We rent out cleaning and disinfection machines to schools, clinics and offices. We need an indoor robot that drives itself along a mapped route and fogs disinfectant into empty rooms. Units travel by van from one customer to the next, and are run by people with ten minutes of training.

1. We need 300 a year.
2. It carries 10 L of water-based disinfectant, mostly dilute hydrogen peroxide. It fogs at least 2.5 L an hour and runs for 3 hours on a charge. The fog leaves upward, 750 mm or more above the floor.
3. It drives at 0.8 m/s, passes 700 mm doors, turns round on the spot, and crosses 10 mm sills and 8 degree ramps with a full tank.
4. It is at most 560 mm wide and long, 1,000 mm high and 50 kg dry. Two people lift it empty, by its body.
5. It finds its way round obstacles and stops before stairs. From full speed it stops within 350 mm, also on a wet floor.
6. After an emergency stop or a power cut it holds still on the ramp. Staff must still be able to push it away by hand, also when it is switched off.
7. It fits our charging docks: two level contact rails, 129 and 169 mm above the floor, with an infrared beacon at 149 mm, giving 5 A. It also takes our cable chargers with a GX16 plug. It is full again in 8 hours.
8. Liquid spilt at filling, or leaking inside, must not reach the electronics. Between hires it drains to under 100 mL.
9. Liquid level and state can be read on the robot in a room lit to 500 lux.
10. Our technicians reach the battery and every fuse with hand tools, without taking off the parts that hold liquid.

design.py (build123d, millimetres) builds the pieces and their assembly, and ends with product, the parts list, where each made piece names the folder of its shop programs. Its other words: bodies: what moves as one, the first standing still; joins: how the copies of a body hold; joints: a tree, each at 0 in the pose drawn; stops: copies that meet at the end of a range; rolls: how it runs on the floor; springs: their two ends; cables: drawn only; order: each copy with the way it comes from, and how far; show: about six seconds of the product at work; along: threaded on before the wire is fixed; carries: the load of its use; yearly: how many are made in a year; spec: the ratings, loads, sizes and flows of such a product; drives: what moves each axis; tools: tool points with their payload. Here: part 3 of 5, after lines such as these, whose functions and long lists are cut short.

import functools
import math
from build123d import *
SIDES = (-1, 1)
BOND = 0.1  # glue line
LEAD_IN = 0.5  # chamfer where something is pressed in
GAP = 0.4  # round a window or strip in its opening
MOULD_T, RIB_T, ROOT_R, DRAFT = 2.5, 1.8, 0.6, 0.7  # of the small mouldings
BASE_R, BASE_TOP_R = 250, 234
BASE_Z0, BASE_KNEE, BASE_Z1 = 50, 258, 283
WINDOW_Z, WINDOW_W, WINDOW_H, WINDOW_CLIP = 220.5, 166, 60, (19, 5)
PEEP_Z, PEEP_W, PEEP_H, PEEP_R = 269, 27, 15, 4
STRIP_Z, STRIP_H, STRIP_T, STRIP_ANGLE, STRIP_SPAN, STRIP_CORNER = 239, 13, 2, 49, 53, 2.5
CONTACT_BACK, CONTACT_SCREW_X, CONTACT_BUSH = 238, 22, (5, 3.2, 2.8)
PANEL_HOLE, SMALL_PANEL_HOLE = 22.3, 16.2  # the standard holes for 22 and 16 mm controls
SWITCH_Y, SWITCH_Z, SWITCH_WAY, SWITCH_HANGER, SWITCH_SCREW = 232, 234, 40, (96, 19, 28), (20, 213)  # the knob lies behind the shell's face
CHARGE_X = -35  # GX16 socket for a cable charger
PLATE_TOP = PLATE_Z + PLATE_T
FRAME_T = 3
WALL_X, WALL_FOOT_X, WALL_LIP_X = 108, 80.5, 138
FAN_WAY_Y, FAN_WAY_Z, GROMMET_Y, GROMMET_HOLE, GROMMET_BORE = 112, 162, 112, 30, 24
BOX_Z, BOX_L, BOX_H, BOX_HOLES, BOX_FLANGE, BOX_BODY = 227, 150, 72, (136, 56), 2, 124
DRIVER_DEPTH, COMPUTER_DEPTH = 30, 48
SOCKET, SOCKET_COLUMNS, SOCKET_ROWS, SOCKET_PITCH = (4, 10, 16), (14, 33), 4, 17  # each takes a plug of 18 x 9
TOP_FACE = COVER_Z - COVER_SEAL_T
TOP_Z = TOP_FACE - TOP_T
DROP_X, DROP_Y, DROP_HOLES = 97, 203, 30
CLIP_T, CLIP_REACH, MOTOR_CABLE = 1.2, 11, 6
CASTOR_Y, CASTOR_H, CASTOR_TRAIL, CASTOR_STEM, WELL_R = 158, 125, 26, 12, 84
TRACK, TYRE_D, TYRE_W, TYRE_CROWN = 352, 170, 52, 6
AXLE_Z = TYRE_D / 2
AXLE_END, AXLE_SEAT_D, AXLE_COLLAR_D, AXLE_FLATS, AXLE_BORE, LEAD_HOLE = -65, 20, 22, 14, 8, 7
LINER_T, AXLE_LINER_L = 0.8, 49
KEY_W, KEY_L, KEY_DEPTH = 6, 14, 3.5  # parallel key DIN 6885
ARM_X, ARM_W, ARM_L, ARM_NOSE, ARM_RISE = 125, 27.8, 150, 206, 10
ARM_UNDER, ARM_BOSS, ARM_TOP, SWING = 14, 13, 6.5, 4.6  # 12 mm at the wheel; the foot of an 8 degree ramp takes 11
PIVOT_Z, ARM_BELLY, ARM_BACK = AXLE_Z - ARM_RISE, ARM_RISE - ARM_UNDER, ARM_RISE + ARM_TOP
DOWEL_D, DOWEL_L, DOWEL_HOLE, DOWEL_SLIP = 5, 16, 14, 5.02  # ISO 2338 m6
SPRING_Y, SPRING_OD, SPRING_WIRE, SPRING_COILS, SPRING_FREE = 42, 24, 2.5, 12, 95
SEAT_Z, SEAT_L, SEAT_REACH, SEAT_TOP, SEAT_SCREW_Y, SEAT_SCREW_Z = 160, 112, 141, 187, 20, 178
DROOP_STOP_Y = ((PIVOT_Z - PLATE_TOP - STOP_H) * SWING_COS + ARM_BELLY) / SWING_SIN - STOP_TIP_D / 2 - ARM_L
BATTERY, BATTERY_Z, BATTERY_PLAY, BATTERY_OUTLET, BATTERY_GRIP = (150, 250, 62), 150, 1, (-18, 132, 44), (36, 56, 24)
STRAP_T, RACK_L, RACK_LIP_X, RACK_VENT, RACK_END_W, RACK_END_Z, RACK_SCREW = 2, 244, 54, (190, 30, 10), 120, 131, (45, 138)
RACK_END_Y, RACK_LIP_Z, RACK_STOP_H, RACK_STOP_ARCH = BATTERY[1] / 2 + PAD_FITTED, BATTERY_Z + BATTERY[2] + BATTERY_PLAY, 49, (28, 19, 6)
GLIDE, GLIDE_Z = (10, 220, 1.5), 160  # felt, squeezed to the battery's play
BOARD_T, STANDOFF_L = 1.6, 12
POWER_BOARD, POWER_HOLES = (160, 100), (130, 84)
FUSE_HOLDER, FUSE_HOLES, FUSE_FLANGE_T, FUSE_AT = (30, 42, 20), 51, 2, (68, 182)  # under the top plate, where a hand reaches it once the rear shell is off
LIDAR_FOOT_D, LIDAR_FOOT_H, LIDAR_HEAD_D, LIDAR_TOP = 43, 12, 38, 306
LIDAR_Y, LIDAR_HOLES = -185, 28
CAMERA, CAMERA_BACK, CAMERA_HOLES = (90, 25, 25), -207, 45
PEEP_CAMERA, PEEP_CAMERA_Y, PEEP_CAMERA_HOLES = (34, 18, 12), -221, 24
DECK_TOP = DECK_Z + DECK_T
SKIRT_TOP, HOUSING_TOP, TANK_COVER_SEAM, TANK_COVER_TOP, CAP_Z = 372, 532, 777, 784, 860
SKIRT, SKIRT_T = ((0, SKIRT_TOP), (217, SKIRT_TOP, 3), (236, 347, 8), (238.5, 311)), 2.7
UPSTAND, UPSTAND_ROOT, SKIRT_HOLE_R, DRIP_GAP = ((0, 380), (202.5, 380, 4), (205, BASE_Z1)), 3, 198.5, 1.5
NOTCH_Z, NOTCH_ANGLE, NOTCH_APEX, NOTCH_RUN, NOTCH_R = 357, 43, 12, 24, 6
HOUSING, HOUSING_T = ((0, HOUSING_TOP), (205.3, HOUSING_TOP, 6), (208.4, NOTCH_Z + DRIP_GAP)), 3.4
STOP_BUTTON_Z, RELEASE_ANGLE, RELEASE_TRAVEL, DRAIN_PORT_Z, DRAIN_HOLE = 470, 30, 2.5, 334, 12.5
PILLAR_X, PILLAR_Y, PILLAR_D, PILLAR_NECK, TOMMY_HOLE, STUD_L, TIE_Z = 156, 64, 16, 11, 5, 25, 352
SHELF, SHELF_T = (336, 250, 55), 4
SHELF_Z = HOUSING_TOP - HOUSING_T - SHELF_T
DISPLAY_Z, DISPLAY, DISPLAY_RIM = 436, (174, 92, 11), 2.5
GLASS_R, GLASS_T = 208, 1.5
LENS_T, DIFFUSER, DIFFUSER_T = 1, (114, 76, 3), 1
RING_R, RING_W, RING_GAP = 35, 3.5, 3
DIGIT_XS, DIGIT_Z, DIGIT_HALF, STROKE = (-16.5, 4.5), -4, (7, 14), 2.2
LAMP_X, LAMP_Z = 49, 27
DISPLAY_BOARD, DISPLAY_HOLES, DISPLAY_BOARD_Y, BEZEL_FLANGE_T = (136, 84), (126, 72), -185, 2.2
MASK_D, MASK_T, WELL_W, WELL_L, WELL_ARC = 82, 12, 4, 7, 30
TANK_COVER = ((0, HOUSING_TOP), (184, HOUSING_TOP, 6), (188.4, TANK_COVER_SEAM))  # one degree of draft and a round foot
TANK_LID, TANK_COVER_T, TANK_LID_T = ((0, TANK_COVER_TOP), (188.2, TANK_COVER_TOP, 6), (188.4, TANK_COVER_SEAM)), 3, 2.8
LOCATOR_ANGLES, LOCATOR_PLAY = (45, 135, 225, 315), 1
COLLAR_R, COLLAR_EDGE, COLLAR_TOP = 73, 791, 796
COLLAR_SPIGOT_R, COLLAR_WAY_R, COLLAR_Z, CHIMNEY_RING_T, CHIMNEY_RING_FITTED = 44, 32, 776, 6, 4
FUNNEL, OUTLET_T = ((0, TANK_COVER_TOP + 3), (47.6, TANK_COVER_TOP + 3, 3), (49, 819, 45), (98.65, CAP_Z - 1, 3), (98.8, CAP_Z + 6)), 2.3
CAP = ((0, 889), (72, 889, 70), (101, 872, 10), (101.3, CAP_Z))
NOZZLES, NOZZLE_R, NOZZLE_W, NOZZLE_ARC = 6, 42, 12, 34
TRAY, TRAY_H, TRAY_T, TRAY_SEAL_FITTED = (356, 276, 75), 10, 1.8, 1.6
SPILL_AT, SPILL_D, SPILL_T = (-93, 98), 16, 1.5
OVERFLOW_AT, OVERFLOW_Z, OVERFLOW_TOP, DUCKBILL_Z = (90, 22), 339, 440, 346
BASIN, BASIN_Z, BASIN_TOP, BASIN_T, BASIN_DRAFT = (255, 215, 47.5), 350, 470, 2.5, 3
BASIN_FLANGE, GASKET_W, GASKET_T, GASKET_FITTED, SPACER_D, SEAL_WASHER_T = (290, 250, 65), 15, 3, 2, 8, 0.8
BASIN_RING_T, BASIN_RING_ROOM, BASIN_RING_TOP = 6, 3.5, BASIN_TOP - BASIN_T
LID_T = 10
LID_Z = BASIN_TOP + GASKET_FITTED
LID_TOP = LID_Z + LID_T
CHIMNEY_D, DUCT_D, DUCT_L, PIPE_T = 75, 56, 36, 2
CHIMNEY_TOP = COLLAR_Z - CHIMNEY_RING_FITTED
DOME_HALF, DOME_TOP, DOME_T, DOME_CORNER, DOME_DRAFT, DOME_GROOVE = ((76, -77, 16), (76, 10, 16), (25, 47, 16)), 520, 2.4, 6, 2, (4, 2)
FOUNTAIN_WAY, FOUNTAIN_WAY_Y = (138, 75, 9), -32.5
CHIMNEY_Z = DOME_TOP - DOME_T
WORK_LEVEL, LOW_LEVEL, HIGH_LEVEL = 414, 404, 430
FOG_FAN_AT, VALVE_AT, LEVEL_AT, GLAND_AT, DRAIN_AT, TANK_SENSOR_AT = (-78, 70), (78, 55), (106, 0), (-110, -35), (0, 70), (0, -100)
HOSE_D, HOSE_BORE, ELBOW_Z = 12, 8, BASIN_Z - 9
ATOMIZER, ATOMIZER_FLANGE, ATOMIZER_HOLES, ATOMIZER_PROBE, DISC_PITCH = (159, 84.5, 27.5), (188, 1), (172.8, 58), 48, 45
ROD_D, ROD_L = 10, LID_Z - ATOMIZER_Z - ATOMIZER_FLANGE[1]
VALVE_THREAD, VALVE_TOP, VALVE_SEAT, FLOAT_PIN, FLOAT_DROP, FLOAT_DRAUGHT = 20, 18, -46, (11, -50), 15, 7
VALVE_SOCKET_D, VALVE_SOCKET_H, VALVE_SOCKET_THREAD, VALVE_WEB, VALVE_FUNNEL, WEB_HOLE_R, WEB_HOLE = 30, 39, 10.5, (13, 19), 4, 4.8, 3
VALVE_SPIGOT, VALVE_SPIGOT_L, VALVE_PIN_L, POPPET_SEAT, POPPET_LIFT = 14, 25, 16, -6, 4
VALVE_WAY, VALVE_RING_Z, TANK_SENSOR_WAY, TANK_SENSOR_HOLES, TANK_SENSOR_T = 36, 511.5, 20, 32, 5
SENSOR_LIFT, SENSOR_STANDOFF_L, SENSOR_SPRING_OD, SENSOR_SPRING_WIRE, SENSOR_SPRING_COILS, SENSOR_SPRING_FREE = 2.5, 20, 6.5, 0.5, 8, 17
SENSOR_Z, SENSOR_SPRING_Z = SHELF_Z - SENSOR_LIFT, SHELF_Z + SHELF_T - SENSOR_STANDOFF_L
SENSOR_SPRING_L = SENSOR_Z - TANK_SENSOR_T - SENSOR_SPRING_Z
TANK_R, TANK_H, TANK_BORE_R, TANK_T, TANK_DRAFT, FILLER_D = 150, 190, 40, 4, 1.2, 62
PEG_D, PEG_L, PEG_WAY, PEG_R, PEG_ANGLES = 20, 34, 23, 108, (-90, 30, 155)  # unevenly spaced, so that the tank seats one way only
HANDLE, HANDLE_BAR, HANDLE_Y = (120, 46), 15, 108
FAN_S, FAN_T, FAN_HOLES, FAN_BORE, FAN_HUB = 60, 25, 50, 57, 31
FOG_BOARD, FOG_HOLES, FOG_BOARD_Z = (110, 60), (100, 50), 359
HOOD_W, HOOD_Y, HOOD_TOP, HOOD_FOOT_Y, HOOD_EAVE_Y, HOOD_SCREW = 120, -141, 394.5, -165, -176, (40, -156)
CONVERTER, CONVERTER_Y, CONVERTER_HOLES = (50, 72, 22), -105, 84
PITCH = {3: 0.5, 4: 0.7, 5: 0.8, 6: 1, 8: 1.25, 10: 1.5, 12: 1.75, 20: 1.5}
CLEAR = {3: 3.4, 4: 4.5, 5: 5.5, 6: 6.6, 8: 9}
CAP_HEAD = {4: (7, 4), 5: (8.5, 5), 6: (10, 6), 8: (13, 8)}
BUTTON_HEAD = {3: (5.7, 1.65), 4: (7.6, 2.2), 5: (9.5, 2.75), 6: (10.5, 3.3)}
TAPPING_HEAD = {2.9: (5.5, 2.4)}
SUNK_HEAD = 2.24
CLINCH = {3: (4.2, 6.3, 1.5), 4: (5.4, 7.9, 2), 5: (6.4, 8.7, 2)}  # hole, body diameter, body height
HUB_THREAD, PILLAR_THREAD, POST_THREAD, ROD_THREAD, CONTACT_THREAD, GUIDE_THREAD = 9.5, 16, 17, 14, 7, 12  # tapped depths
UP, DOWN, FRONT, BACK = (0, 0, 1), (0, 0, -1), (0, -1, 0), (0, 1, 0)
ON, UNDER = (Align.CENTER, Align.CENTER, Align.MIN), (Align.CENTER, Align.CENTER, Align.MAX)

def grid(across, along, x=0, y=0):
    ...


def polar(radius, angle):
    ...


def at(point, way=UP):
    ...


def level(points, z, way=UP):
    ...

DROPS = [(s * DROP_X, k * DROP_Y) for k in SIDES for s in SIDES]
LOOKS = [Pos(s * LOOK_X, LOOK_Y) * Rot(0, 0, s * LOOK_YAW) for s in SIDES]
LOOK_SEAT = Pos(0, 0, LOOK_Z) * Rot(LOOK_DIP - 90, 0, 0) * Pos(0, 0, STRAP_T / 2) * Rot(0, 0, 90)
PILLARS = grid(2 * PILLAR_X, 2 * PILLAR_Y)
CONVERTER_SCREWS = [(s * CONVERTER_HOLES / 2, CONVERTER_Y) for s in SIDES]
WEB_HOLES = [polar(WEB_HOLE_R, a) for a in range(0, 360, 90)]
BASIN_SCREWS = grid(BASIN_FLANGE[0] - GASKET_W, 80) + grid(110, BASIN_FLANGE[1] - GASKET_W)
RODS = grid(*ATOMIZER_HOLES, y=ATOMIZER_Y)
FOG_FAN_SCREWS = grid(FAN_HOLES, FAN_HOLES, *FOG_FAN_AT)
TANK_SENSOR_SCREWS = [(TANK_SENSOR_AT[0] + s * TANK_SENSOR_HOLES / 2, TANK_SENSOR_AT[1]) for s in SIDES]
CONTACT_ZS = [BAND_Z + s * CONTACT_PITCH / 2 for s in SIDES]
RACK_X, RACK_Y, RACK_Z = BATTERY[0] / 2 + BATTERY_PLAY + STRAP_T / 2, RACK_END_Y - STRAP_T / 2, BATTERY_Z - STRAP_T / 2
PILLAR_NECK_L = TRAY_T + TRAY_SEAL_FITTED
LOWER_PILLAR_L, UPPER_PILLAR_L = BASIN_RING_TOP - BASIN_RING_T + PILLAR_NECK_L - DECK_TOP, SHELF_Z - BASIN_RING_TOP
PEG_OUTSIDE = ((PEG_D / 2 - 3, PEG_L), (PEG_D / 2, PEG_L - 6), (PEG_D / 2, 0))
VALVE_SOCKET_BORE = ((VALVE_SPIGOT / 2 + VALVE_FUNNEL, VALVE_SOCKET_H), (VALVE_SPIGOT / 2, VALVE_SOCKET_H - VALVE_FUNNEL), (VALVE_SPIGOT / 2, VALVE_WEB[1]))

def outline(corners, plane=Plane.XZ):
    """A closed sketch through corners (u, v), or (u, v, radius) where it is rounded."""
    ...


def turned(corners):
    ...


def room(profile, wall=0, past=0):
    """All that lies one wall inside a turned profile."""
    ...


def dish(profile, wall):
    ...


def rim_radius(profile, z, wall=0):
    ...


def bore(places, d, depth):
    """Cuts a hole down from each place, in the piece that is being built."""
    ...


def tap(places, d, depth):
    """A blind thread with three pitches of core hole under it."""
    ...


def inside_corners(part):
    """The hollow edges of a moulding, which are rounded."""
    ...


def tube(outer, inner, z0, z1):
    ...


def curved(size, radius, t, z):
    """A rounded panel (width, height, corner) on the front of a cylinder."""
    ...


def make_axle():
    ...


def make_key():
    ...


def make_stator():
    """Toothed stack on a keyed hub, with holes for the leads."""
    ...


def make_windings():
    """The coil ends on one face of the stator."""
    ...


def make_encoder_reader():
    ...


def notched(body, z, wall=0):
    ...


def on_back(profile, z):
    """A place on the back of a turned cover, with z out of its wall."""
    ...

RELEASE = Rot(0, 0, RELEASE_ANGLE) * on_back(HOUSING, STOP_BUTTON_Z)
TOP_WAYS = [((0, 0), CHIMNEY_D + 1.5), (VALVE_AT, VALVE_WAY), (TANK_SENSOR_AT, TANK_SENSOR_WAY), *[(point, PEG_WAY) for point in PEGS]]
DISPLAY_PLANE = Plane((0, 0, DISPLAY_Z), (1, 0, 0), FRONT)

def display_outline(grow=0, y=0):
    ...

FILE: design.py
def make_housing():
    """Its rim follows the skirt's top, down into the notch, and drips on it outside the upstand."""
    with BuildPart() as housing:
        add(dish(HOUSING, HOUSING_T))
        add(notched(Cylinder(BASE_R, SKIRT_TOP + DRIP_GAP, align=ON, mode=Mode.PRIVATE), NOTCH_Z + DRIP_GAP), mode=Mode.SUBTRACT)
        extrude(display_outline(GAP / 2), BASE_R, dir=FRONT, mode=Mode.SUBTRACT)
        for point, d in TOP_WAYS:
            bore(level([point], HOUSING_TOP), d, HOUSING_T)
        bore(level(PILLARS, HOUSING_TOP), CLEAR[6], HOUSING_T)
        bore([on_back(HOUSING, STOP_BUTTON_Z) * Pos(0, 0, 1)], PANEL_HOLE, 6)
        bore([RELEASE * Pos(0, 0, 1)], SMALL_PANEL_HOLE, 6)
    return housing.part


def tommy_hole(length):
    return at((PILLAR_D / 2, 0, length / 2), (1, 0, 0))


def pillar(d, length, thread, depth, neck=None, tommy=False):
    """A rod with both ends alike; neck is (diameter, length), and a bar through the tommy hole tightens it."""
    with BuildPart() as rod:
        Cylinder(d / 2, length, align=ON)
        if neck:
            add([tube(d, neck[0], z, z + neck[1]) for z in (0, length - neck[1])], mode=Mode.SUBTRACT)
        levels = rod.edges().filter_by(GeomType.CIRCLE).group_by(Axis.Z)
        chamfer(levels[0] + levels[-1], LEAD_IN)
        tap([at((0, 0, 0), DOWN), at((0, 0, length))], thread, depth)
        if tommy:
            bore([tommy_hole(length)], TOMMY_HOLE, d)
    return rod.part


def make_lower_pillar():
    """One neck passes the tray and stands on the deck, while its shoulder squeezes an O-ring; the other centres the basin's ring."""
    return pillar(PILLAR_D, LOWER_PILLAR_L, 6, PILLAR_THREAD, neck=(PILLAR_NECK, PILLAR_NECK_L), tommy=True)


def make_upper_pillar():
    return pillar(PILLAR_D, UPPER_PILLAR_L, 6, PILLAR_THREAD, tommy=True)


def make_tank_shelf():
    with BuildPart() as shelf:
        with BuildSketch(Plane.XY.offset(SHELF_Z)):
            RectangleRounded(*SHELF)
        extrude(amount=SHELF_T)
        for point, d in TOP_WAYS:
            bore(level([point], SHELF_Z, DOWN), d, SHELF_T)
        bore(level(PILLARS, SHELF_Z, DOWN), CLEAR[6], SHELF_T)
        bore(level(TANK_SENSOR_SCREWS, SHELF_Z, DOWN), CLINCH[3][0], SHELF_T)
    return shelf.part


# ---- Display

DIGIT_BARS = [(x + dx, DIGIT_Z + dz, turn) for x in DIGIT_XS for dx, dz, turn in
              [(0, k * DIGIT_HALF[1], 0) for k in (-1, 0, 1)] + [(dx, dz, 90) for dx, dz in grid(2 * DIGIT_HALF[0], DIGIT_HALF[1])]]
RING_ANGLES = range(30, 360, 60)
RING_LAMPS = [polar(RING_R, a) for a in RING_ANGLES]
STATUS_LAMPS = grid(2 * LAMP_X, 2 * LAMP_Z)
LENS = (DISPLAY[0] - 2 * DISPLAY_RIM - GAP, DISPLAY[1] - 2 * DISPLAY_RIM - GAP, DISPLAY[2] - DISPLAY_RIM + 0.5)
LENS_R, DIFFUSER_R = GLASS_R - GLASS_T, GLASS_R - GLASS_T - LENS_T


def segments(plane):
    """The windows that the lamps light: level ring, two digits, four status lamps."""
    with BuildSketch(plane) as windows:
        Circle(RING_R + RING_W / 2)
        Circle(RING_R - RING_W / 2, mode=Mode.SUBTRACT)
        with PolarLocations(RING_R, len(RING_LAMPS), 30):
            Rectangle(2 * RING_W, RING_GAP, mode=Mode.SUBTRACT)
        for x, z, turn in DIGIT_BARS:
            with Locations((x, z)):
                SlotOverall(11 if turn else 10, STROKE, rotation=turn)
        with Locations(*STATUS_LAMPS):
            SlotOverall(11, 4)
    return windows.sketch


def make_display_window():
    """One smoked pane that passes a quarter of the light. Room light crosses it twice, so a dark segment shows 6 cd/m2 at 500 lux and a lit one 60."""
    return curved(LENS, GLASS_R, GLASS_T, DISPLAY_Z)


def make_display_lens():
    """The black stencil behind the pane."""
    with BuildPart() as lens:
        add(curved(LENS, LENS_R, LENS_T, DISPLAY_Z))
        extrude(segments(DISPLAY_PLANE), BASE_R, dir=FRONT, mode=Mode.SUBTRACT)
    return lens.part


def make_diffuser():
    return curved(DIFFUSER, DIFFUSER_R, DIFFUSER_T, DISPLAY_Z)


LEDGE_R, RIM_ROOT = DIFFUSER_R - BOND, 175


def bezel_rim(grow=0):
    with BuildPart() as rim:
        extrude(display_outline(grow, RIM_ROOT), 40, taper=DRAFT)
    return rim.part


def make_display_bezel():
    """Bright rim, a flange that is bonded behind the housing, a ledge for the lens, and bosses for the board."""
    with BuildPart() as bosses:
        with BuildSketch(DISPLAY_PLANE.offset(-DISPLAY_BOARD_Y)), Locations(*grid(*DISPLAY_HOLES)):
            Circle(3)
        extrude(amount=15, taper=-DRAFT)
        Cylinder(LEDGE_R - 1, HOUSING_TOP, align=ON, mode=Mode.INTERSECT)
    with BuildPart() as bezel:
        extrude(display_outline(6), BASE_R, dir=FRONT)
        add(room(HOUSING, HOUSING_T + BOND), mode=Mode.INTERSECT)
        add(bezel_rim())
        add(room(HOUSING, HOUSING_T + BOND + BEZEL_FLANGE_T), mode=Mode.SUBTRACT)
        Cylinder(GLASS_R + 0.6, HOUSING_TOP, align=ON, mode=Mode.INTERSECT)
        with BuildPart(mode=Mode.SUBTRACT):
            extrude(display_outline(-DISPLAY_RIM), BASE_R, dir=FRONT)
            Cylinder(LEDGE_R, HOUSING_TOP, align=ON, mode=Mode.SUBTRACT)
        with BuildPart(mode=Mode.SUBTRACT):
            add(bezel_rim(-DISPLAY_RIM))
            Cylinder(LEDGE_R - MOULD_T, HOUSING_TOP, align=ON, mode=Mode.INTERSECT)
        with BuildSketch(DISPLAY_PLANE):
            RectangleRounded(DIFFUSER[0] + 1, DIFFUSER[1] + 1, DIFFUSER[2])
        extrude(amount=BASE_R, mode=Mode.SUBTRACT)
        add(bosses.part)
        fillet(inside_corners(bezel.part), ROOT_R)
        bore([at((x, DISPLAY_BOARD_Y, DISPLAY_Z + z), BACK) for x, z in grid(*DISPLAY_HOLES)], 2.3, 8.5)
    return bezel.part

def light_wells():
    """Middle lines of the wells that keep each lamp to its own segment."""
    half = (WELL_L - WELL_W) / 2
    bars = [Pos(x, z) * Rot(0, 0, turn) * Edge.make_line((-half, 0), (half, 0)) for x, z, turn in DIGIT_BARS]
    arcs = [Edge.make_three_point_arc(*[polar(RING_R, a + k * WELL_ARC / 2) for k in (-1, 0, 1)]) for a in RING_ANGLES]
    return bars + arcs


def make_light_mask():
    with BuildPart() as mask:
        with BuildSketch():
            Circle(MASK_D / 2)
            for line in light_wells():
                SlotArc(line, WELL_W, mode=Mode.SUBTRACT)
        extrude(amount=MASK_T)
    return mask.part


def bare_board(size, holes):
    with BuildPart() as board:
        Box(*size, BOARD_T, align=ON)
        bore(level(grid(*holes), BOARD_T), 3.2, BOARD_T)
    return board.part


def make_display_board():
    return bare_board(DISPLAY_BOARD, DISPLAY_HOLES)


def make_power_board():
    return bare_board(POWER_BOARD, POWER_HOLES)


def make_fog_board():
    return bare_board(FOG_BOARD, FOG_HOLES)


# ---- Fogger

def tub(plan, top, floor, corner, wall=0, past=0):
    """A drafted, rounded box; plan is its outline at the top."""
    flare = 2 * math.tan(math.radians(BASIN_DRAFT)) * past - 2 * wall
    with BuildPart() as body:
        with BuildSketch(Plane.XY.offset(top + past)):
            RectangleRounded(plan[0] + flare, plan[1] + flare, plan[2] + flare / 2)
        extrude(amount=floor + wall - top - past, taper=BASIN_DRAFT)
        fillet(body.edges().group_by(Axis.Z)[0], corner - wall)
    return body.part


def basin_body(wall=0, flange=BASIN_FLANGE, depth=BASIN_T):
    z = BASIN_TOP - BASIN_T + wall
    with BuildPart() as body:
        add(tub(BASIN, BASIN_TOP - BASIN_T, BASIN_Z, 15, wall, wall))
        with BuildSketch(Plane.XY.offset(z)):
            RectangleRounded(*flange)
        extrude(amount=depth)
        fillet(body.faces().filter_by(Plane.XY).sort_by(Axis.Z)[1].inner_wires()[0].edges(), 3 + wall)
    return body.part


def make_basin():
    with BuildPart() as basin:
        add(basin_body())
        add(basin_body(BASIN_T), mode=Mode.SUBTRACT)
        bore(level(BASIN_SCREWS, BASIN_TOP), CLEAR[4], BASIN_T)
        bore(level([DRAIN_AT], BASIN_Z, DOWN), DRAIN_HOLE, BASIN_T)
        bore(level([OVERFLOW_AT], BASIN_Z, DOWN), SPILL_D + 0.2, BASIN_T)
    return basin.part


def make_basin_ring():
    """Carries the basin by its flange and takes the lid's screws, so that the lid lifts out between the pillars with the atomizer on it."""
    with BuildPart() as ring:
        with BuildSketch(Plane.XY.offset(BASIN_RING_TOP)):
            RectangleRounded(*SHELF)
            RectangleRounded(BASIN[0] + 2 * BASIN_RING_ROOM, BASIN[1] + 2 * BASIN_RING_ROOM, BASIN[2] + BASIN_RING_ROOM, mode=Mode.SUBTRACT)
        extrude(amount=-BASIN_RING_T)
        bore(level(PILLARS, BASIN_RING_TOP), PILLAR_NECK + 0.5, BASIN_RING_T)
        bore(level(BASIN_SCREWS, BASIN_RING_TOP), 4, BASIN_RING_T)
    return ring.part


def make_overflow_pipe():
    """Its mouth lies 26 over the working level, and under the air duct's."""
    return tube(SPILL_D, SPILL_D - 2 * PIPE_T, OVERFLOW_Z, OVERFLOW_TOP)


def make_duckbill():
    """Keeps the fog in the basin, and opens under the liquid in the overflow pipe; z = 0 is the top of its cuff."""
    r, cuff = SPILL_D / 2, DUCKBILL_Z - OVERFLOW_Z
    with BuildPart() as valve:
        add(tube(SPILL_D + 2, SPILL_D - 0.4, -cuff - 10, 0))
        with Locations((0, 0, -cuff - 5)):
            Cylinder(r, 10)
        bill = [(-r - 2, 0), (-r - 2, -cuff), (-1, -cuff - 9), (-1, -cuff - 10), (1, -cuff - 10), (1, -cuff - 9), (r + 2, -cuff), (r + 2, 0)]
        extrude(outline(bill), SPILL_D, both=True, mode=Mode.INTERSECT)
        extrude(outline([(2 - r, -cuff), (0, -cuff - 8), (r - 2, -cuff)]), r - 3, both=True, mode=Mode.SUBTRACT)
    return valve.part


def make_drip_tray():
    with BuildPart() as tray:
        add(tub(TRAY, DECK_TOP + TRAY_H, DECK_TOP, 6))
        add(tub(TRAY, DECK_TOP + TRAY_H, DECK_TOP, 6, TRAY_T, 1), mode=Mode.SUBTRACT)
        bore(level(PILLARS, DECK_TOP, DOWN), PILLAR_NECK + 0.5, TRAY_T)
        bore(level([SPILL_AT], DECK_TOP, DOWN), SPILL_D + 2 * BOND, TRAY_T)
    return tray.part


def make_spill_pipe():
    """Bonded flush in the tray's floor; it runs down through the base without a joint."""
    return tube(SPILL_D, SPILL_D - 2 * SPILL_T, BASE_Z0, DECK_TOP + TRAY_T)


def make_basin_gasket():
    with BuildPart() as gasket:
        with BuildSketch():
            RectangleRounded(*BASIN_FLANGE)
            offset(amount=-GASKET_W, mode=Mode.SUBTRACT)
        extrude(amount=GASKET_T)
        bore(level(BASIN_SCREWS, GASKET_T), SPACER_D, GASKET_T)
    return gasket.part


LID_WAYS = [(FOG_FAN_AT, DUCT_D + 0.2), (VALVE_AT, VALVE_THREAD + 0.5)]
DOME_Z, DOME_PLAY = LID_TOP - DOME_GROOVE[1], (DOME_GROOVE[0] - DOME_T) / 2


def dome_plan(grow=0, z=0):
    with BuildSketch(Plane.XY.offset(z)) as plan:
        add(outline(list(DOME_HALF) + [(-x, y, r) for x, y, r in DOME_HALF[::-1]], Plane.XY))
        if grow:
            offset(amount=grow)
    return plan.sketch


def dome_body(wall=0, past=0):
    with BuildPart() as body:
        extrude(dome_plan(past * math.tan(math.radians(DOME_DRAFT)) - wall, DOME_Z - past), DOME_TOP - wall - DOME_Z + past, dir=UP, taper=DOME_DRAFT)
        fillet(body.edges().group_by(Axis.Z)[-1], DOME_CORNER - wall)
    return body.part


def make_fog_dome():
    """Welded in the lid's groove; the chimney stands on it, and heavy drops fall back."""
    with BuildPart() as dome:
        add(dome_body())
        add(dome_body(DOME_T, 1), mode=Mode.SUBTRACT)
        bore([at((0, 0, DOME_TOP))], CHIMNEY_D + 0.2, DOME_T)
    return dome.part


def make_basin_lid():
    with BuildPart() as lid:
        with BuildSketch(Plane.XY.offset(LID_Z)):
            RectangleRounded(*BASIN_FLANGE)
            with Locations((0, FOUNTAIN_WAY_Y)):
                RectangleRounded(*FOUNTAIN_WAY, mode=Mode.SUBTRACT)
        extrude(amount=LID_T)
        with BuildSketch(Plane.XY.offset(DOME_Z)):
            add(dome_plan(DOME_PLAY))
            offset(amount=-DOME_GROOVE[0], mode=Mode.SUBTRACT)
        extrude(amount=DOME_GROOVE[1], mode=Mode.SUBTRACT)
        for point, d in LID_WAYS + [(LEVEL_AT, 10), (GLAND_AT, 12)]:
            bore(level([point], LID_TOP), d, LID_T)
        for points, d in ((RODS + BASIN_SCREWS, CLEAR[4]), (FOG_FAN_SCREWS + CONVERTER_SCREWS, 4)):
            bore(level(points, LID_TOP), d, LID_T)
    return lid.part


def make_chimney():
    return tube(CHIMNEY_D, CHIMNEY_D - 2 * PIPE_T, CHIMNEY_Z, CHIMNEY_TOP)


def make_air_duct():
    return tube(DUCT_D, DUCT_D - 2 * PIPE_T, LID_TOP - DUCT_L, LID_TOP)


def make_hanger_rod():
    return pillar(ROD_D, ROD_L, 4, ROD_THREAD)


def make_atomizer():
    length, width, high = ATOMIZER
    with BuildPart() as unit:
        with BuildSketch():
            RectangleRounded(ATOMIZER_FLANGE[0], width, 8)
            with GridLocations(*ATOMIZER_HOLES, 2, 2):
                SlotOverall(7, 5, mode=Mode.SUBTRACT)
        extrude(amount=ATOMIZER_FLANGE[1])
        extrude(outline([(-width / 2, 0), (width / 2, 0), (width / 2, high - 3), (0, high), (-width / 2, high - 3)], Plane.YZ), length / 2, both=True)
        discs = [(k * DISC_PITCH + s * 12, s * 24.5) for s in SIDES for k in (-1, 0, 1)]
        with Locations(*level(discs, high + 1)):
            Cylinder(14, 5, align=UNDER)
            Box(3, 28, 1, align=UNDER, mode=Mode.SUBTRACT)
        bore(level(discs, high + 1), 16, 3)
        with Locations((-5, 0, ATOMIZER_PROBE - 7)):
            Sphere(7)
            Cylinder(4.5, 16, align=UNDER)
        with Locations(at((-length / 2, 0, high / 2), (-1, 0, 0))):
            Cone(6, 4.5, 11, align=ON)
    return unit.part


def make_float_valve():
    """A threaded inlet, a nozzle, and the fork that carries the float; z = 0 is the lid's underside."""
    (x, z), drop = FLOAT_PIN, math.radians(FLOAT_DROP)
    stop = z + 9 * math.sin(drop) + 3 * math.cos(drop)
    with BuildPart() as valve:
        revolve(outline([(2, VALVE_SEAT), (3.5, VALVE_SEAT), (4, -40), (8, -38), (8, -3), (15, -3), (15, 0), (VALVE_THREAD / 2, 0), (VALVE_THREAD / 2, VALVE_TOP),
                         (6, VALVE_TOP), (6, 2), (2, 0)]), Axis.Z)
        extrude(outline([(6, -30), (x + 11, -36), (x + 11, z - 5), (6, z - 5)]), 7, both=True)
        with Locations((x, 0, stop)):
            Box(30, 8.4, 20, align=UNDER, mode=Mode.SUBTRACT)
        add(tube(7, 4, VALVE_SEAT, -39))
        with Locations(at((x, 0, z), BACK)):
            Cylinder(1.5, 14)
    return valve.part


def make_float():
    """Lever, seat pad and float, level as when the valve is shut; the origin is the pin. At its draught it just outweighs the tank's head on the seat."""
    with BuildPart() as lever:
        extrude(outline([(9, -3), (9, 3), (-50, 3), (-50, -3)]), 4, both=True)
        with Locations((-FLOAT_PIN[0], 0, 0)):
            Cylinder(3.8, VALVE_SEAT - FLOAT_PIN[1], align=ON)
        with BuildSketch(Plane.XZ), Locations((-64, WORK_LEVEL - FLOAT_DRAUGHT - LID_Z - FLOAT_PIN[1])):
            RectangleRounded(42, 26, 8, align=(Align.CENTER, Align.MIN))
        extrude(amount=15, both=True)
        with Locations(at((0, 0, 0), BACK)):
            Cylinder(1.6, 8, mode=Mode.SUBTRACT)
    return lever.part


def make_valve_socket():
    """Screwed on the float valve as its nut, with thread tape. It leads the tank's spigot in, and the pin in its web lifts the poppet once the O-ring has sealed."""
    with BuildPart() as socket:
        revolve(outline([(0, 0), (VALVE_SOCKET_D / 2, 0), (VALVE_SOCKET_D / 2, VALVE_SOCKET_H), *VALVE_SOCKET_BORE, (0, VALVE_WEB[1])]), Axis.Z)
        bore([at((0, 0, 0), DOWN)], VALVE_THREAD, VALVE_SOCKET_THREAD)
        bore([at((0, 0, 0), DOWN)], VALVE_THREAD - PITCH[VALVE_THREAD], VALVE_WEB[0])
        bore(level(WEB_HOLES, VALVE_WEB[1]), WEB_HOLE, VALVE_WEB[1])
        bore([at((0, 0, VALVE_WEB[1]))], 3, VALVE_WEB[1])
    return socket.part


def make_tank_valve():
    """Bulkhead outlet, put in from inside so that the tank drains to its flat flange; z = 0 is the tank's underside."""
    tip, groove, r, root = -VALVE_SPIGOT_L, VALVE_RING_Z - HOUSING_TOP, VALVE_SPIGOT / 2 - 0.1, VALVE_SPIGOT / 2 - 1.5
    return turned([(7.5, TANK_T + 2), (15, TANK_T + 2), (15, TANK_T), (VALVE_THREAD / 2, TANK_T), (VALVE_THREAD / 2, POPPET_SEAT - 2), (r, POPPET_SEAT - 2), (r, groove + 1.4),
                   (root, groove + 1.4), (root, groove - 1.4), (r, groove - 1.4), (r, tip + 1), (r - 1, tip), (4, tip), (4, POPPET_SEAT), (7.5, POPPET_SEAT)])


def make_tank_poppet():
    """Its head lies on z = 0; on its seat, the stem ends flush with the spigot."""
    stem = VALVE_SPIGOT_L + POPPET_SEAT
    with BuildPart() as poppet:
        Cylinder(5, 3, align=ON)
        Cylinder(1.5, stem, align=UNDER)
        with Locations((0, 0, 2 - stem)), PolarLocations(2.4, 3):
            Box(3, 0.8, 10, align=ON)
    return poppet.part


def make_level_switch():
    """Stands abreast of the basin's middle, where a ramp or braking leaves the level as it is; the fog board waits 10 s on either float.
    The lower one trips 10 under the working level, with the discs still 20 deep; the upper one trips before the basin overflows."""
    floats = [corner for z in (HIGH_LEVEL - LID_Z, LOW_LEVEL - LID_Z) for corner in ((4, z + 9), (12, z + 9, 2), (12, z - 9, 2), (4, z - 9))]
    return turned([(0, LID_T + 2), (5, LID_T + 2), (5, 0), (10, 0), (10, -4), (4, -4), *floats, (4, -85), (0, -85)])


def make_tank_sensor():
    """Sounds the liquid's depth through the tank's floor, on which its soft face is pressed."""
    with BuildPart() as sensor:
        with BuildSketch():
            SlotOverall(TANK_SENSOR_HOLES + 12, 22)
        extrude(amount=-TANK_SENSOR_T)
        Cylinder(TANK_SENSOR_WAY / 2 - 0.5, HOUSING_TOP - SENSOR_Z, align=ON)
        Cylinder(9, 12, align=UNDER)
        bore(level([(s * TANK_SENSOR_HOLES / 2, 0) for s in SIDES], 0), CLEAR[4], TANK_SENSOR_T)
    return sensor.part


def make_sensor_spring():
    return tube(SENSOR_SPRING_OD, SENSOR_SPRING_OD - 2 * SENSOR_SPRING_WIRE, 0, SENSOR_SPRING_L)


def make_drain_elbow():
    with BuildPart() as elbow:
        revolve(outline([(0, -15), (8, -15), (8, -3), (10, -3), (10, 0), (0, 0)]), Axis.Z)
        with Locations(at((0, 0, -9), BACK)):
            Cylinder(4.2, 26, align=ON)
        bore([at((0, 0, 0))], 12, 6)
        bore([at((0, 0, 0))], 8, 13)
        bore([at((0, 26, -9), BACK)], 5.5, 26)
    return elbow.part


def make_drain_screw():
    """Hollow, with a flat flange, so that the basin drains to 1 mm."""
    with BuildPart() as screw:
        revolve(outline([(0, -BASIN_T - 5), (6, -BASIN_T - 5), (6, 0), (10, 0), (9, 1), (0, 1)]), Axis.Z)
        hex_socket(1, 6, BASIN_T + 6)
    return screw.part


def make_drain_coupling():
    """Shut until the plug of a drain hose is pushed in."""
    with BuildPart() as coupling:
        revolve(outline([(3, -28), (4.2, -28), (4.2, -12), (6, -12), (6, 0), (9, 0), (9, 11, 1), (4, 11), (4, 2), (0, 2), (0, -6), (3, -6)]), Axis.Z)
        with Locations((0, -10, 7)):
            Box(8, 4, 4)
    return coupling.part


def make_drain_hose():
    start, port = Vector(DRAIN_AT[0], DRAIN_AT[1] + 11, ELBOW_Z), on_back(SKIRT, DRAIN_PORT_Z)
    with BuildPart() as hose:
        with BuildLine() as way:
            FilletPolyline(start, start + (0, 50, 0), *[(port * Pos(0, 0, z)).position for z in (-60, -13)], radius=100)
        with BuildSketch(Plane(start, z_dir=BACK)):
            Circle(HOSE_D / 2)
            Circle(HOSE_BORE / 2, mode=Mode.SUBTRACT)
        sweep(path=way.wire())
    return hose.part


def make_hose_clip():
    """Pinched shut, 0.3 into the hose all round."""
    with BuildPart() as clip:
        add(tube(HOSE_D + 0.4, HOSE_D - 0.6, -3, 3))
        with Locations((HOSE_D / 2, 0, 0)):
            Box(3, 4, 6, align=(Align.MIN, Align.CENTER, Align.CENTER))
    return clip.part


def tank_body(wall=0):
    lean, mid = TANK_H / 2 * math.tan(math.radians(TANK_DRAFT)), HOUSING_TOP + TANK_H / 2
    z0, z1, inner, outer = HOUSING_TOP + wall, HOUSING_TOP + TANK_H - wall, TANK_BORE_R + wall, TANK_R - wall
    return turned([(inner + lean, z0, 10 - wall), (outer - lean, z0, 12 - wall), (outer, mid), (outer - lean, z1, 12 - wall), (inner + lean, z1, 10 - wall), (inner, mid)])


def make_tank():
    """A ring round the chimney that holds 10 L with room to spare."""
    with BuildPart() as tank:
        add(tank_body())
        add(tank_body(TANK_T), mode=Mode.SUBTRACT)
        bore(level([VALVE_AT], HOUSING_TOP + TANK_H), FILLER_D, TANK_T)
        bore(level([VALVE_AT], HOUSING_TOP, DOWN), VALVE_THREAD + 0.5, TANK_T)
    return tank.part


def make_tank_peg():
    """One of three feet that are longer than the spigot. They ride on the housing until the tank is turned right, and then lead the spigot to its socket."""
    return turned([(0, PEG_L), *PEG_OUTSIDE, (0, 0)])


def handle_outline():
    (length, high), bar = HANDLE, HANDLE_BAR
    half = [(length / 2 - bar, high - bar, 8), (length / 2 - bar, 0), (length / 2, 0), (length / 2, high, 20)]
    return outline(half + [(-c[0], *c[1:]) for c in half[::-1]], Plane.XY)


def make_tank_handle():
    with BuildPart() as handle:
        extrude(handle_outline(), HANDLE_BAR, dir=UP)
    return handle.part


def make_filler_plug():
    r = FILLER_D / 2
    return turned([(0.75, 3), (0.75, 16), (8, 16, 2), (6, 6), (r + 5, 4, 1.5), (r + 5, 0), (r, 0), (r, -TANK_T - 0.5), (r + 0.8, -TANK_T - 2), (r - 2, -12), (r - 5, -12), (r - 5, 0), (4, 0)])


# ---- Tank cover and outlet

def make_tank_cover():
    with BuildPart() as cover:
        add(dish(TANK_COVER, TANK_COVER_T))
        bore([at((0, 0, HOUSING_TOP), DOWN)], 2 * TANK_R + 2, TANK_COVER_T)
        bore(level(PILLARS, HOUSING_TOP, DOWN), CLEAR[6], TANK_COVER_T)
    return cover.part


def make_tank_lid():
    with BuildPart() as lid:
        add(dish(TANK_LID, TANK_LID_T))
        bore([at((0, 0, TANK_COVER_TOP))], 2 * COLLAR_SPIGOT_R + GAP, TANK_LID_T)
    return lid.part


def make_lid_locator():
    """Bonded under the lid; centres it in the cover"""
    top, r = TANK_COVER_TOP - TANK_LID_T - BOND / 2, rim_radius(TANK_COVER, TANK_COVER_SEAM, TANK_COVER_T) - LOCATOR_PLAY
    side = [(-18, 0), (0, 0, 4), (0, -10), (-2, -17), (-2 - MOULD_T, -17), (-MOULD_T, -10), (-MOULD_T, -MOULD_T, 1.5), (-18, -MOULD_T)]
    with BuildPart() as locator:
        extrude(outline([(-r - u, top + v, *corner) for u, v, *corner in side], Plane.YZ), 8, both=True, taper=DRAFT)
    return locator.part


COLLAR_SOCKET_R = FUNNEL[1][0] + 0.1
COLLAR_SPIGOT = ((COLLAR_SPIGOT_R - 1, COLLAR_Z), (COLLAR_SPIGOT_R, COLLAR_Z + 1), (COLLAR_SPIGOT_R, TANK_COVER_TOP), (COLLAR_R, TANK_COVER_TOP))
COLLAR_CROWN = ((COLLAR_SOCKET_R + 5, COLLAR_TOP), (COLLAR_R - 1, COLLAR_EDGE + 1.5, 4), (COLLAR_R, TANK_COVER_TOP))
COLLAR_SOCKET = ((COLLAR_SOCKET_R + 0.4, COLLAR_TOP), (COLLAR_SOCKET_R, FUNNEL[0][1]), (COLLAR_WAY_R, FUNNEL[0][1]))


def make_collar():
    """Carries the funnel. It ends above the chimney, so that only the locators centre the lid."""
    return turned([*COLLAR_SPIGOT, *COLLAR_CROWN[-2::-1], *COLLAR_SOCKET, (COLLAR_WAY_R, COLLAR_Z)])


def make_chimney_ring():
    """Soft foam under the collar; the lid's weight presses it on the chimney's end, which may stand 3.5 off centre"""
    return tube(2 * COLLAR_SPIGOT_R, 2 * COLLAR_WAY_R, 0, CHIMNEY_RING_T)


def make_funnel():
    with BuildPart() as funnel:
        add(dish(FUNNEL, OUTLET_T))
        bore([at((0, 0, FUNNEL[0][1]), DOWN)], 2 * COLLAR_WAY_R, OUTLET_T)
    return funnel.part


def nozzle_lines():
    return [Edge.make_circle(NOZZLE_R, start_angle=360 * k / NOZZLES, end_angle=360 * k / NOZZLES + NOZZLE_ARC) for k in range(NOZZLES)]


def make_cap():
    with BuildPart() as cap:
        add(dish(CAP, OUTLET_T))
        with BuildSketch(Plane.XY.offset(CAP[0][1])):
            for line in nozzle_lines():
                SlotArc(line, NOZZLE_W)
        extrude(amount=-2 * OUTLET_T, mode=Mode.SUBTRACT)
    return cap.part


# ---- Bought electrical units

def make_battery():
    """Its socket and a grip are on the rear end."""
    (x, y, z), (grip_x, width, reach) = BATTERY_OUTLET, BATTERY_GRIP
    with BuildPart() as battery:
        Box(*BATTERY, align=ON)
        fillet(battery.edges(), 5)
        with Locations(at((x, y, z), BACK)):
            Box(16, 18, y - BATTERY[1] / 2, align=UNDER)
        with BuildSketch(Plane.XY.offset(z)), Locations((grip_x, BATTERY[1] / 2)):
            RectangleRounded(width, 2 * reach, 10)
            offset(amount=-6, mode=Mode.SUBTRACT)
        extrude(amount=4, both=True)
    return battery.part


def finned_box(depth, columns):
    """A flanged case with cooling fins; each lead has a socket of its own in one of the two ends."""
    with BuildPart() as case:
        with BuildSketch():
            RectangleRounded(BOX_L, BOX_H, 4)
        extrude(amount=BOX_FLANGE)
        Box(BOX_BODY, BOX_H, depth, align=ON)
        with Locations((0, 0, depth)), GridLocations(9, 1, 13, 1):
            Box(5, BOX_H, 5, align=UNDER, mode=Mode.SUBTRACT)
        with Locations(*[(0, 0, z) for z in columns]):
            with GridLocations(BOX_BODY, SOCKET_PITCH, 2, SOCKET_ROWS):
                Box(*SOCKET)
            with GridLocations(BOX_BODY + SOCKET[0], SOCKET_PITCH, 2, SOCKET_ROWS):
                Box(SOCKET[0], SOCKET[1] - 2, SOCKET[2] - 2, mode=Mode.SUBTRACT)
        bore(level(grid(*BOX_HOLES), BOX_FLANGE), CLEAR[4], BOX_FLANGE)
    return case.part


def make_motor_driver():
    return finned_box(DRIVER_DEPTH, SOCKET_COLUMNS[:1])


def make_computer():
    return finned_box(COMPUTER_DEPTH, SOCKET_COLUMNS)


def make_converter():
    with BuildPart() as case:
        with BuildSketch():
            RectangleRounded(20, CONVERTER_HOLES + 10, 5)
        extrude(amount=2)
        Box(*CONVERTER, align=ON)
        with Locations((0, 0, CONVERTER[2])), GridLocations(7, 1, 6, 1):
            Box(3.5, CONVERTER[1], 4, align=UNDER, mode=Mode.SUBTRACT)
        bore(level([(0, s * CONVERTER_HOLES / 2) for s in SIDES], 2), CLEAR[4], 2)
    return case.part


def make_fuse_holder():
    """Its back lies on z = 0; the fuses are pulled out downward."""
    width, length, high = FUSE_HOLDER
    with BuildPart() as holder:
        with BuildSketch():
            SlotOverall(FUSE_HOLES + 10, 10, rotation=90)
        extrude(amount=-FUSE_FLANGE_T)
        Box(width, length, high, align=UNDER)
        with Locations((0, 0, -high)), GridLocations(13, 12, 2, 3):
            Box(11, 4, 8, align=UNDER)
        bore(level([(0, s * FUSE_HOLES / 2) for s in SIDES], 0), CLEAR[3], FUSE_FLANGE_T)
    return holder.part


def make_lidar_foot():
    with BuildPart() as foot:
        Cylinder(LIDAR_FOOT_D / 2, LIDAR_FOOT_H, align=ON)
        fillet(foot.edges().group_by(Axis.Z)[-1], 1)
        Cylinder(6, LIDAR_FOOT_H + 6, align=ON)
        bore(level([(s * LIDAR_HOLES / 2, 0) for s in SIDES], 0, DOWN), 3, 7)
    return foot.part


def make_lidar_head():
    top = LIDAR_TOP - TOP_FACE
    with BuildPart() as head:
        revolve(outline([(6.05, LIDAR_FOOT_H + 0.3), (LIDAR_HEAD_D / 2, LIDAR_FOOT_H + 0.3), (LIDAR_HEAD_D / 2, top, 2), (0, top), (0, LIDAR_FOOT_H + 6), (6.05, LIDAR_FOOT_H + 6)]), Axis.Z)
        bore([at((s * 5, LIDAR_HEAD_D / 2, top - 7), BACK) for s in SIDES], 7, 4)
    return head.part


def make_depth_camera():
    """Its back lies on z = 0."""
    with BuildPart() as camera:
        with BuildSketch():
            RectangleRounded(CAMERA[0], CAMERA[2], 10)
        extrude(amount=CAMERA[1])
        bore(level([(-30, 0), (-8, 0), (20, 0), (34, 0)], CAMERA[1]), 9, 1.5)
        bore(level([(s * CAMERA_HOLES / 2, 0) for s in SIDES], 0, DOWN), 3, 6)
    return camera.part


def make_dock_camera():
    with BuildPart() as camera:
        Box(*PEEP_CAMERA, align=UNDER)
        with Locations(at((0, -PEEP_CAMERA[1] / 2, PEEP_Z - TOP_Z), FRONT)):
            Cylinder(4, 2, align=ON)
        bore(level([(s * PEEP_CAMERA_HOLES / 2, 0) for s in SIDES], 0), 3, 7)
    return camera.part


def make_drop_sensor():
    with BuildPart() as sensor:
        with BuildSketch():
            SlotOverall(DROP_HOLES + 10, 14)
        extrude(amount=2)
        Box(20, 14, 14, align=ON)
        bore(level([(s * DROP_HOLES / 2, 0) for s in SIDES], 2), CLEAR[3], 2)
        bore([at((0, 0, 0), DOWN)], 9, 1)
    return sensor.part


def make_fan_frame():
    """The air leaves at z = 0."""
    with BuildPart() as frame:
        with BuildSketch():
            RectangleRounded(FAN_S, FAN_S, 4)
            Circle(FAN_BORE / 2, mode=Mode.SUBTRACT)
        extrude(amount=FAN_T)
        Cylinder(FAN_HUB / 2, 3, align=ON)
        Cylinder(4, 14, align=ON)
        with PolarLocations((FAN_HUB + FAN_BORE) / 4, 3):
            Box((FAN_BORE - FAN_HUB) / 2 + 2, 3.5, 3, align=ON)
        bore(level(grid(FAN_HOLES, FAN_HOLES), FAN_T), 4.3, FAN_T)
    return frame.part


def make_fan_rotor():
    with BuildPart() as rotor:
        with Locations((0, 0, FAN_T / 2 + 1.5)):
            with PolarLocations(FAN_BORE / 2 - 8, 7):
                Box(16, 18, 1.2, rotation=(50, 0, 0))
            Cylinder(FAN_BORE / 2 - 0.8, FAN_T, mode=Mode.INTERSECT)
            Cylinder(FAN_HUB / 2, FAN_T - 4)
        bore([at((0, 0, 0), DOWN)], 8.1, 14)
    return rotor.part


def make_speaker():
    with BuildPart() as speaker:
        with BuildSketch():
            RectangleRounded(FAN_S, FAN_S, 5)
        extrude(amount=2)
        revolve(outline([(0, 0), (27, 0), (16, -13), (18, -13), (18, -25), (0, -25)]), Axis.Z)
        revolve(outline([(0, 2), (26, 2), (8, -8), (0, -5)]), Axis.Z, mode=Mode.SUBTRACT)
        bore(level(grid(FAN_HOLES, FAN_HOLES), 2), CLEAR[4], 2)
    return speaker.part


def make_stop_body():
    """22 mm control: the collar seats on the panel at z = 0."""
    return turned([(0, -13), (11, -13), (11, 0), (14.75, 0), (14.75, 11, 1.2), (9.15, 11), (9.15, 5), (0, 5)])


def make_stop_head():
    return turned([(0, 10), (9, 10), (9, 20), (20, 20, 1.5), (20, 39, 9.5), (0, 39)])


def make_ring_nut():
    with BuildPart() as ring:
        add(tube(29, 22, -8, -2))
        with Locations((0, 0, -5)), PolarLocations(14.5, 12):
            Cylinder(1.45, 6, mode=Mode.SUBTRACT)
    return ring.part


def make_stop_contacts():
    with BuildPart() as contacts:
        with Locations((0, 0, -13)):
            Box(29.5, 29.5, 6, align=UNDER)
        with Locations((-5, 0, -19), (5, 0, -19)):
            Box(9.7, 38, 28, align=UNDER)
    return contacts.part


def make_switch_body():
    with BuildPart() as body:
        revolve(outline([(0, -36), (9, -36), (9, -16), (11, -16), (11, 0), (14.5, 0), (14.5, 4, 1.5), (5.1, 4), (5.1, -2), (6.6, -2), (6.6, -4), (0, -4)]), Axis.Z)
    return body.part


def make_switch_knob():
    with BuildPart() as knob:
        revolve(outline([(0, -4), (6.5, -4), (6.5, -2.1), (5, -2.1), (5, 4.2), (12, 4.2), (12, 7, 1), (0, 7)]), Axis.Z)
        with BuildSketch(Plane.XY.offset(7)):
            SlotOverall(20, 6, rotation=90)
        extrude(amount=9)
    return knob.part


def make_release_body():
    """16 mm control: the head seats on the panel at z = 0."""
    with BuildPart() as body:
        revolve(outline([(0, -26), (7, -26), (7, -15), (8, -15), (8, 0), (9, 0), (9, 2, 0.8), (6.1, 2), (6.1, -0.6 - RELEASE_TRAVEL), (0, -0.6 - RELEASE_TRAVEL)]), Axis.Z)
        with Locations((0, 0, -26)), GridLocations(4, 1, 3, 1):
            Box(0.5, 2.8, 7, align=UNDER)
    return body.part


def make_release_knob():
    return turned([(0, -0.5), (6, -0.5), (6, 2.3, 0.25), (0, 2.3)])


def make_release_nut():
    with BuildPart() as ring:
        with BuildSketch(Plane.XY.offset(-2)):
            RegularPolygon(9, 6, major_radius=False)
            Circle(8.04, mode=Mode.SUBTRACT)
        extrude(amount=-3)
    return ring.part


def make_charging_socket():
    """GX16: the flange seats on the panel at z = 0."""
    with BuildPart() as socket:
        revolve(outline([(0, -16), (6.5, -16), (6.5, -10), (8, -10), (8, 0), (9.5, 0), (9.5, 1.5), (8, 1.5), (8, 7), (6.4, 7), (6.4, -3), (0, -3)]), Axis.Z)
        with Locations((0, 0, -3)), GridLocations(7, 1, 2, 1):
            Cylinder(1.25, 7, align=ON)
    return socket.part


def make_grommet():
    r = GROMMET_HOLE / 2
    half = [(GROMMET_BORE / 2, 2, 0.4), (r + 2.5, 2, 0.8), (r + 2.5, 0, 0.8), (r, 0)]
    return turned(half + [(c[0], -FRAME_T - c[1], *c[2:]) for c in half[::-1]])


def make_axle_liner():
    """Keeps the cable off the metal in the axle's bore."""
    return tube(AXLE_BORE - 0.05, AXLE_BORE - 2 * LINER_T, 0, AXLE_LINER_L)


def make_lead_liner():
    """Lines one side of the axle's cross hole, where the loose cores leave it."""
    return tube(LEAD_HOLE - 0.05, LEAD_HOLE - 2 * LINER_T, AXLE_BORE / 2, AXLE_COLLAR_D / 2 + 1)


def make_cable_clip():
    """P-clip; the cable runs along y."""
    middle = MOTOR_CABLE / 2 + CLIP_T
    with BuildPart() as clip:
        with BuildSketch(Plane.XZ):
            Rectangle(CLIP_REACH + 5, 2 * CLIP_T, align=Align.MIN)
            with Locations((0, middle)):
                Circle(middle)
                Circle(MOTOR_CABLE / 2, mode=Mode.SUBTRACT)
        extrude(amount=5, both=True)
        bore([at((CLIP_REACH, 0, 2 * CLIP_T))], 4.4, 2 * CLIP_T)
    return clip.part


def make_cable_tie():
    """Drawn aslant round a pillar and the cable that crosses it along y."""
    with BuildPart() as tie:
        with BuildSketch():
            for grow, mode in ((CLIP_T, Mode.ADD), (0, Mode.SUBTRACT)):
                Circle(PILLAR_D / 2 + grow, mode=mode)
                with Locations((PILLAR_D / 2, 0)):
                    RectangleRounded(12 + 2 * grow, 11 + 2 * grow, 3 + grow, mode=mode)
        extrude(amount=PILLAR_D, both=True)
        Box(3 * PILLAR_D, 3 * PILLAR_D, 3.6, rotation=(45, 0, 0), mode=Mode.INTERSECT)
        with Locations((-PILLAR_D / 2 - 2.8, 0, 0)):
            Box(4.6, 6.4, 6.2, rotation=(45, 0, 0))
    return tie.part


def make_gland():
    with BuildPart() as gland:
        revolve(outline([(3, -8), (6, -8), (6, 5.5), (8.3, 5.5), (8.3, 22, 4), (3, 22)]), Axis.Z)
        with BuildSketch():
            RegularPolygon(7.5, 6, major_radius=False)
            Circle(3, mode=Mode.SUBTRACT)
        extrude(amount=3.5)
    return gland.part


def make_ring_terminal():
    with BuildPart() as terminal:
        with BuildSketch(), Locations((4, 0)):
            SlotOverall(15, 7)
        extrude(amount=0.8)
        with Locations((9, 0, 0)):
            Cylinder(2.5, 9, align=ON)
        bore([at((0, 0, 0.8))], 3.2, 0.8)
    return terminal.part


# ---- Standard fasteners and seals

def hex_socket(top, across, depth):
    with BuildPart() as key:
        with BuildSketch(Plane.XY.offset(top)):
            RegularPolygon(across / 2, 6, major_radius=False)
        extrude(amount=-depth)
    add(key.part, mode=Mode.SUBTRACT)


def screw(d, length, head, socket):
    with BuildPart() as part:
        revolve(outline([(0, -length), (0.38 * d, -length), (d / 2, 0.12 * d - length), *head, (0, head[-1][1])]), Axis.Z)
        hex_socket(head[-1][1], socket, 0.4 * d)
    return part.part


@functools.cache
def cap_screw(d, length):
    across, high = CAP_HEAD[d]
    return screw(d, length, [(d / 2, 0), (across / 2, 0), (across / 2, 0.9 * high), (0.45 * across, high)], d - 1)


@functools.cache
def button_screw(d, length):
    across, high = BUTTON_HEAD[d]
    return screw(d, length, [(d / 2, 0), (across / 2, 0), (across / 2, 0.15 * high), (0.38 * across, 0.7 * high), (0.45 * d, high)], 0.62 * d)


@functools.cache
def sunk_screw(d, length):
    return screw(d, length, [(d / 2, d / 2 - SUNK_HEAD * d / 2), (SUNK_HEAD * d / 2, 0)], 0.62 * d)

@functools.cache
def tapping_screw(d, length):
    across, high = TAPPING_HEAD[d]
    return turned([(0, -length), (0.1 * d, -length), (d / 2, 0.8 * d - length), (d / 2, 0), (across / 2, 0), (across / 2, high, 0.5 * high), (0, high)])


@functools.cache
def clinch_nut(d):
    hole, across, high = CLINCH[d]
    return turned([(d / 2, -0.9), (hole / 2, -0.9), (hole / 2, 0), (across / 2, 0), (across / 2, high), (d / 2, high)])


@functools.cache
def nut(d, across, high):
    with BuildPart() as part:
        with BuildSketch():
            RegularPolygon(across / 2, 6, major_radius=False)
            Circle(d / 2, mode=Mode.SUBTRACT)
        extrude(amount=high)
    return part.part


def o_ring(inner, cord):
    with BuildPart() as ring:
        Torus((inner + cord) / 2, cord / 2)
    return ring.part


def make_stud():
    return turned([(0, 0), (3, 0), (3, -STUD_L), (0, -STUD_L)])


def make_clinch_stud():
    return turned([(0, 0), (2.5, 0), (2.5, 11.4), (1.9, 12), (0, 12)])


def make_dowel():
    r = DOWEL_D / 2
    return turned([(0, 0), (r - 0.5, 0), (r, 0.5), (r, DOWEL_L - 0.5), (r - 0.5, DOWEL_L), (0, DOWEL_L)])


# ---- Places; of each pair, the left or the front one comes first

HUBS = [Pos(s * TRACK / 2, 0, AXLE_Z) * Rot(0, s * 90, 0) for s in SIDES]
ARMS = [Pos(s * ARM_X, -ARM_L, PIVOT_Z) for s in SIDES]
HALVES = [Rot(0, 0, 180), Rot()]
CASTORS = [Pos(0, s * CASTOR_Y, 0) for s in SIDES]
LIGHTS = [Rot(0, 0, s * STRIP_ANGLE) for s in SIDES]
FLIP = Rot(180, 0, 0)
BOXES = [Plane((s * WALL_X, 0, BOX_Z), (0, 1, 0), (s, 0, 0)).location for s in SIDES]
SPEAKER, COOLING_FAN = [Plane((s * WALL_X, -FAN_WAY_Y, FAN_WAY_Z), (0, 1, 0), (s, 0, 0)).location for s in SIDES]
FOG_FAN, LIDAR, VALVE = Pos(*FOG_FAN_AT, LID_TOP), Pos(0, LIDAR_Y, TOP_FACE), Pos(*VALVE_AT, LID_Z)
FLOAT = VALVE * Pos(FLOAT_PIN[0], 0, FLOAT_PIN[1]) * Rot(0, -FLOAT_DROP, 0)
DEPTH_CAMERA = Plane((0, CAMERA_BACK, WINDOW_Z), (1, 0, 0), FRONT).location
DISPLAY_BOARD_AT = DISPLAY_PLANE.offset(-DISPLAY_BOARD_Y - BOARD_T).location
FOG_BOARD_AT = Plane((0, HOOD_Y - STANDOFF_L, FOG_BOARD_Z), (1, 0, 0), FRONT).location
DROP_SENSORS = [Pos(x, y, PLATE_TOP) for x, y in DROPS] + [place * LOOK_SEAT for place in LOOKS]
HANDLES = [Plane((0, y + HANDLE_BAR / 2, HOUSING_TOP + TANK_H), (1, 0, 0), FRONT).location for y in (-HANDLE_Y, HANDLE_Y)]
STOP_BUTTON, DRAIN_PORT, SWITCH = on_back(HOUSING, STOP_BUTTON_Z), on_back(SKIRT, DRAIN_PORT_Z), Pos(0, SWITCH_Y, SWITCH_Z) * Rot(-90, 0, 0)
CHARGE = Pos(CHARGE_X, 0, 0) * SWITCH
RACK_STOPS = [half * Plane((0, RACK_END_Y, RACK_END_Z), (-1, 0, 0), BACK).location for half in HALVES]
GLIDES = [half * Plane(place, x, way).location for half in HALVES for place, x, way in (((RACK_X - STRAP_T / 2, 0, GLIDE_Z), UP, (-1, 0, 0)), ((RACK_LIP_X + GLIDE[0] / 2, 0, RACK_LIP_Z), (1, 0, 0), DOWN))]
KEYWAY = Plane((AXLE_SEAT_D / 2 - KEY_DEPTH, 0, 0), UP, (1, 0, 0)).location
CLAMP_Z, ARM_TOP_Z = AXLE_Z + AXLE_FLATS / 2, AXLE_Z + ARM_TOP
BUSHES = [arm * at((s * ARM_W / 2, 0, 0), (s, 0, 0)) for arm in ARMS for s in SIDES]
GUIDES = [at((s * ARM_X, SPRING_Y, z), way) for z, way in ((ARM_TOP_Z, UP), (SEAT_Z, DOWN)) for s in SIDES]
ARM_STOPS = [at(place, DOWN) for s in SIDES for place in ((s * ARM_X, -SPRING_Y, ARM_TOP_Z), (s * ARM_X, DROOP_STOP_Y, PLATE_TOP))]
SEAT_HOLES = [(s * SEAT_SCREW_Y, SEAT_SCREW_Z) for s in SIDES]
TERMINALS = [Plane((CONTACT_SCREW_X, CONTACT_BUSH[2] - CONTACT_BACK, z), (1, 0, 0), BACK).location for z in CONTACT_ZS]
CLIPS = [Plane((s * (WALL_X - FRAME_T), FAN_WAY_Y - FAN_HOLES / 2 - CLIP_REACH, FAN_WAY_Z + FAN_HOLES / 2), BACK, (-s, 0, 0)).location for s in SIDES]
WALL_NUTS = [place * Pos(x, y, -FRAME_T) * FLIP for box, way, clip in zip(BOXES, (SPEAKER, COOLING_FAN), CLIPS)
             for place, points in ((box, grid(*BOX_HOLES)), (way, grid(FAN_HOLES, FAN_HOLES)), (clip, [(CLIP_REACH, 0)])) for x, y in points]
DRAIN_BARB = at((DRAIN_AT[0], DRAIN_AT[1] + 20, ELBOW_Z), BACK)


def behind(panel, wall, radius, reach):
    """Where a nut that is reach wide seats on the hollow side of a curved panel."""
    return panel * Pos(0, 0, -wall - reach ** 2 / 8 / (radius - wall)) * FLIP


def point(place, x=0, y=0, z=0):
    return tuple((place * Pos(x, y, z)).position)


def axis_of(place):
    return tuple(place.z_axis.direction)


if __name__ == "__main__":
    axle, key, stator, windings, reader = make_axle(), make_key(), make_stator(), make_windings(), make_encoder_reader()
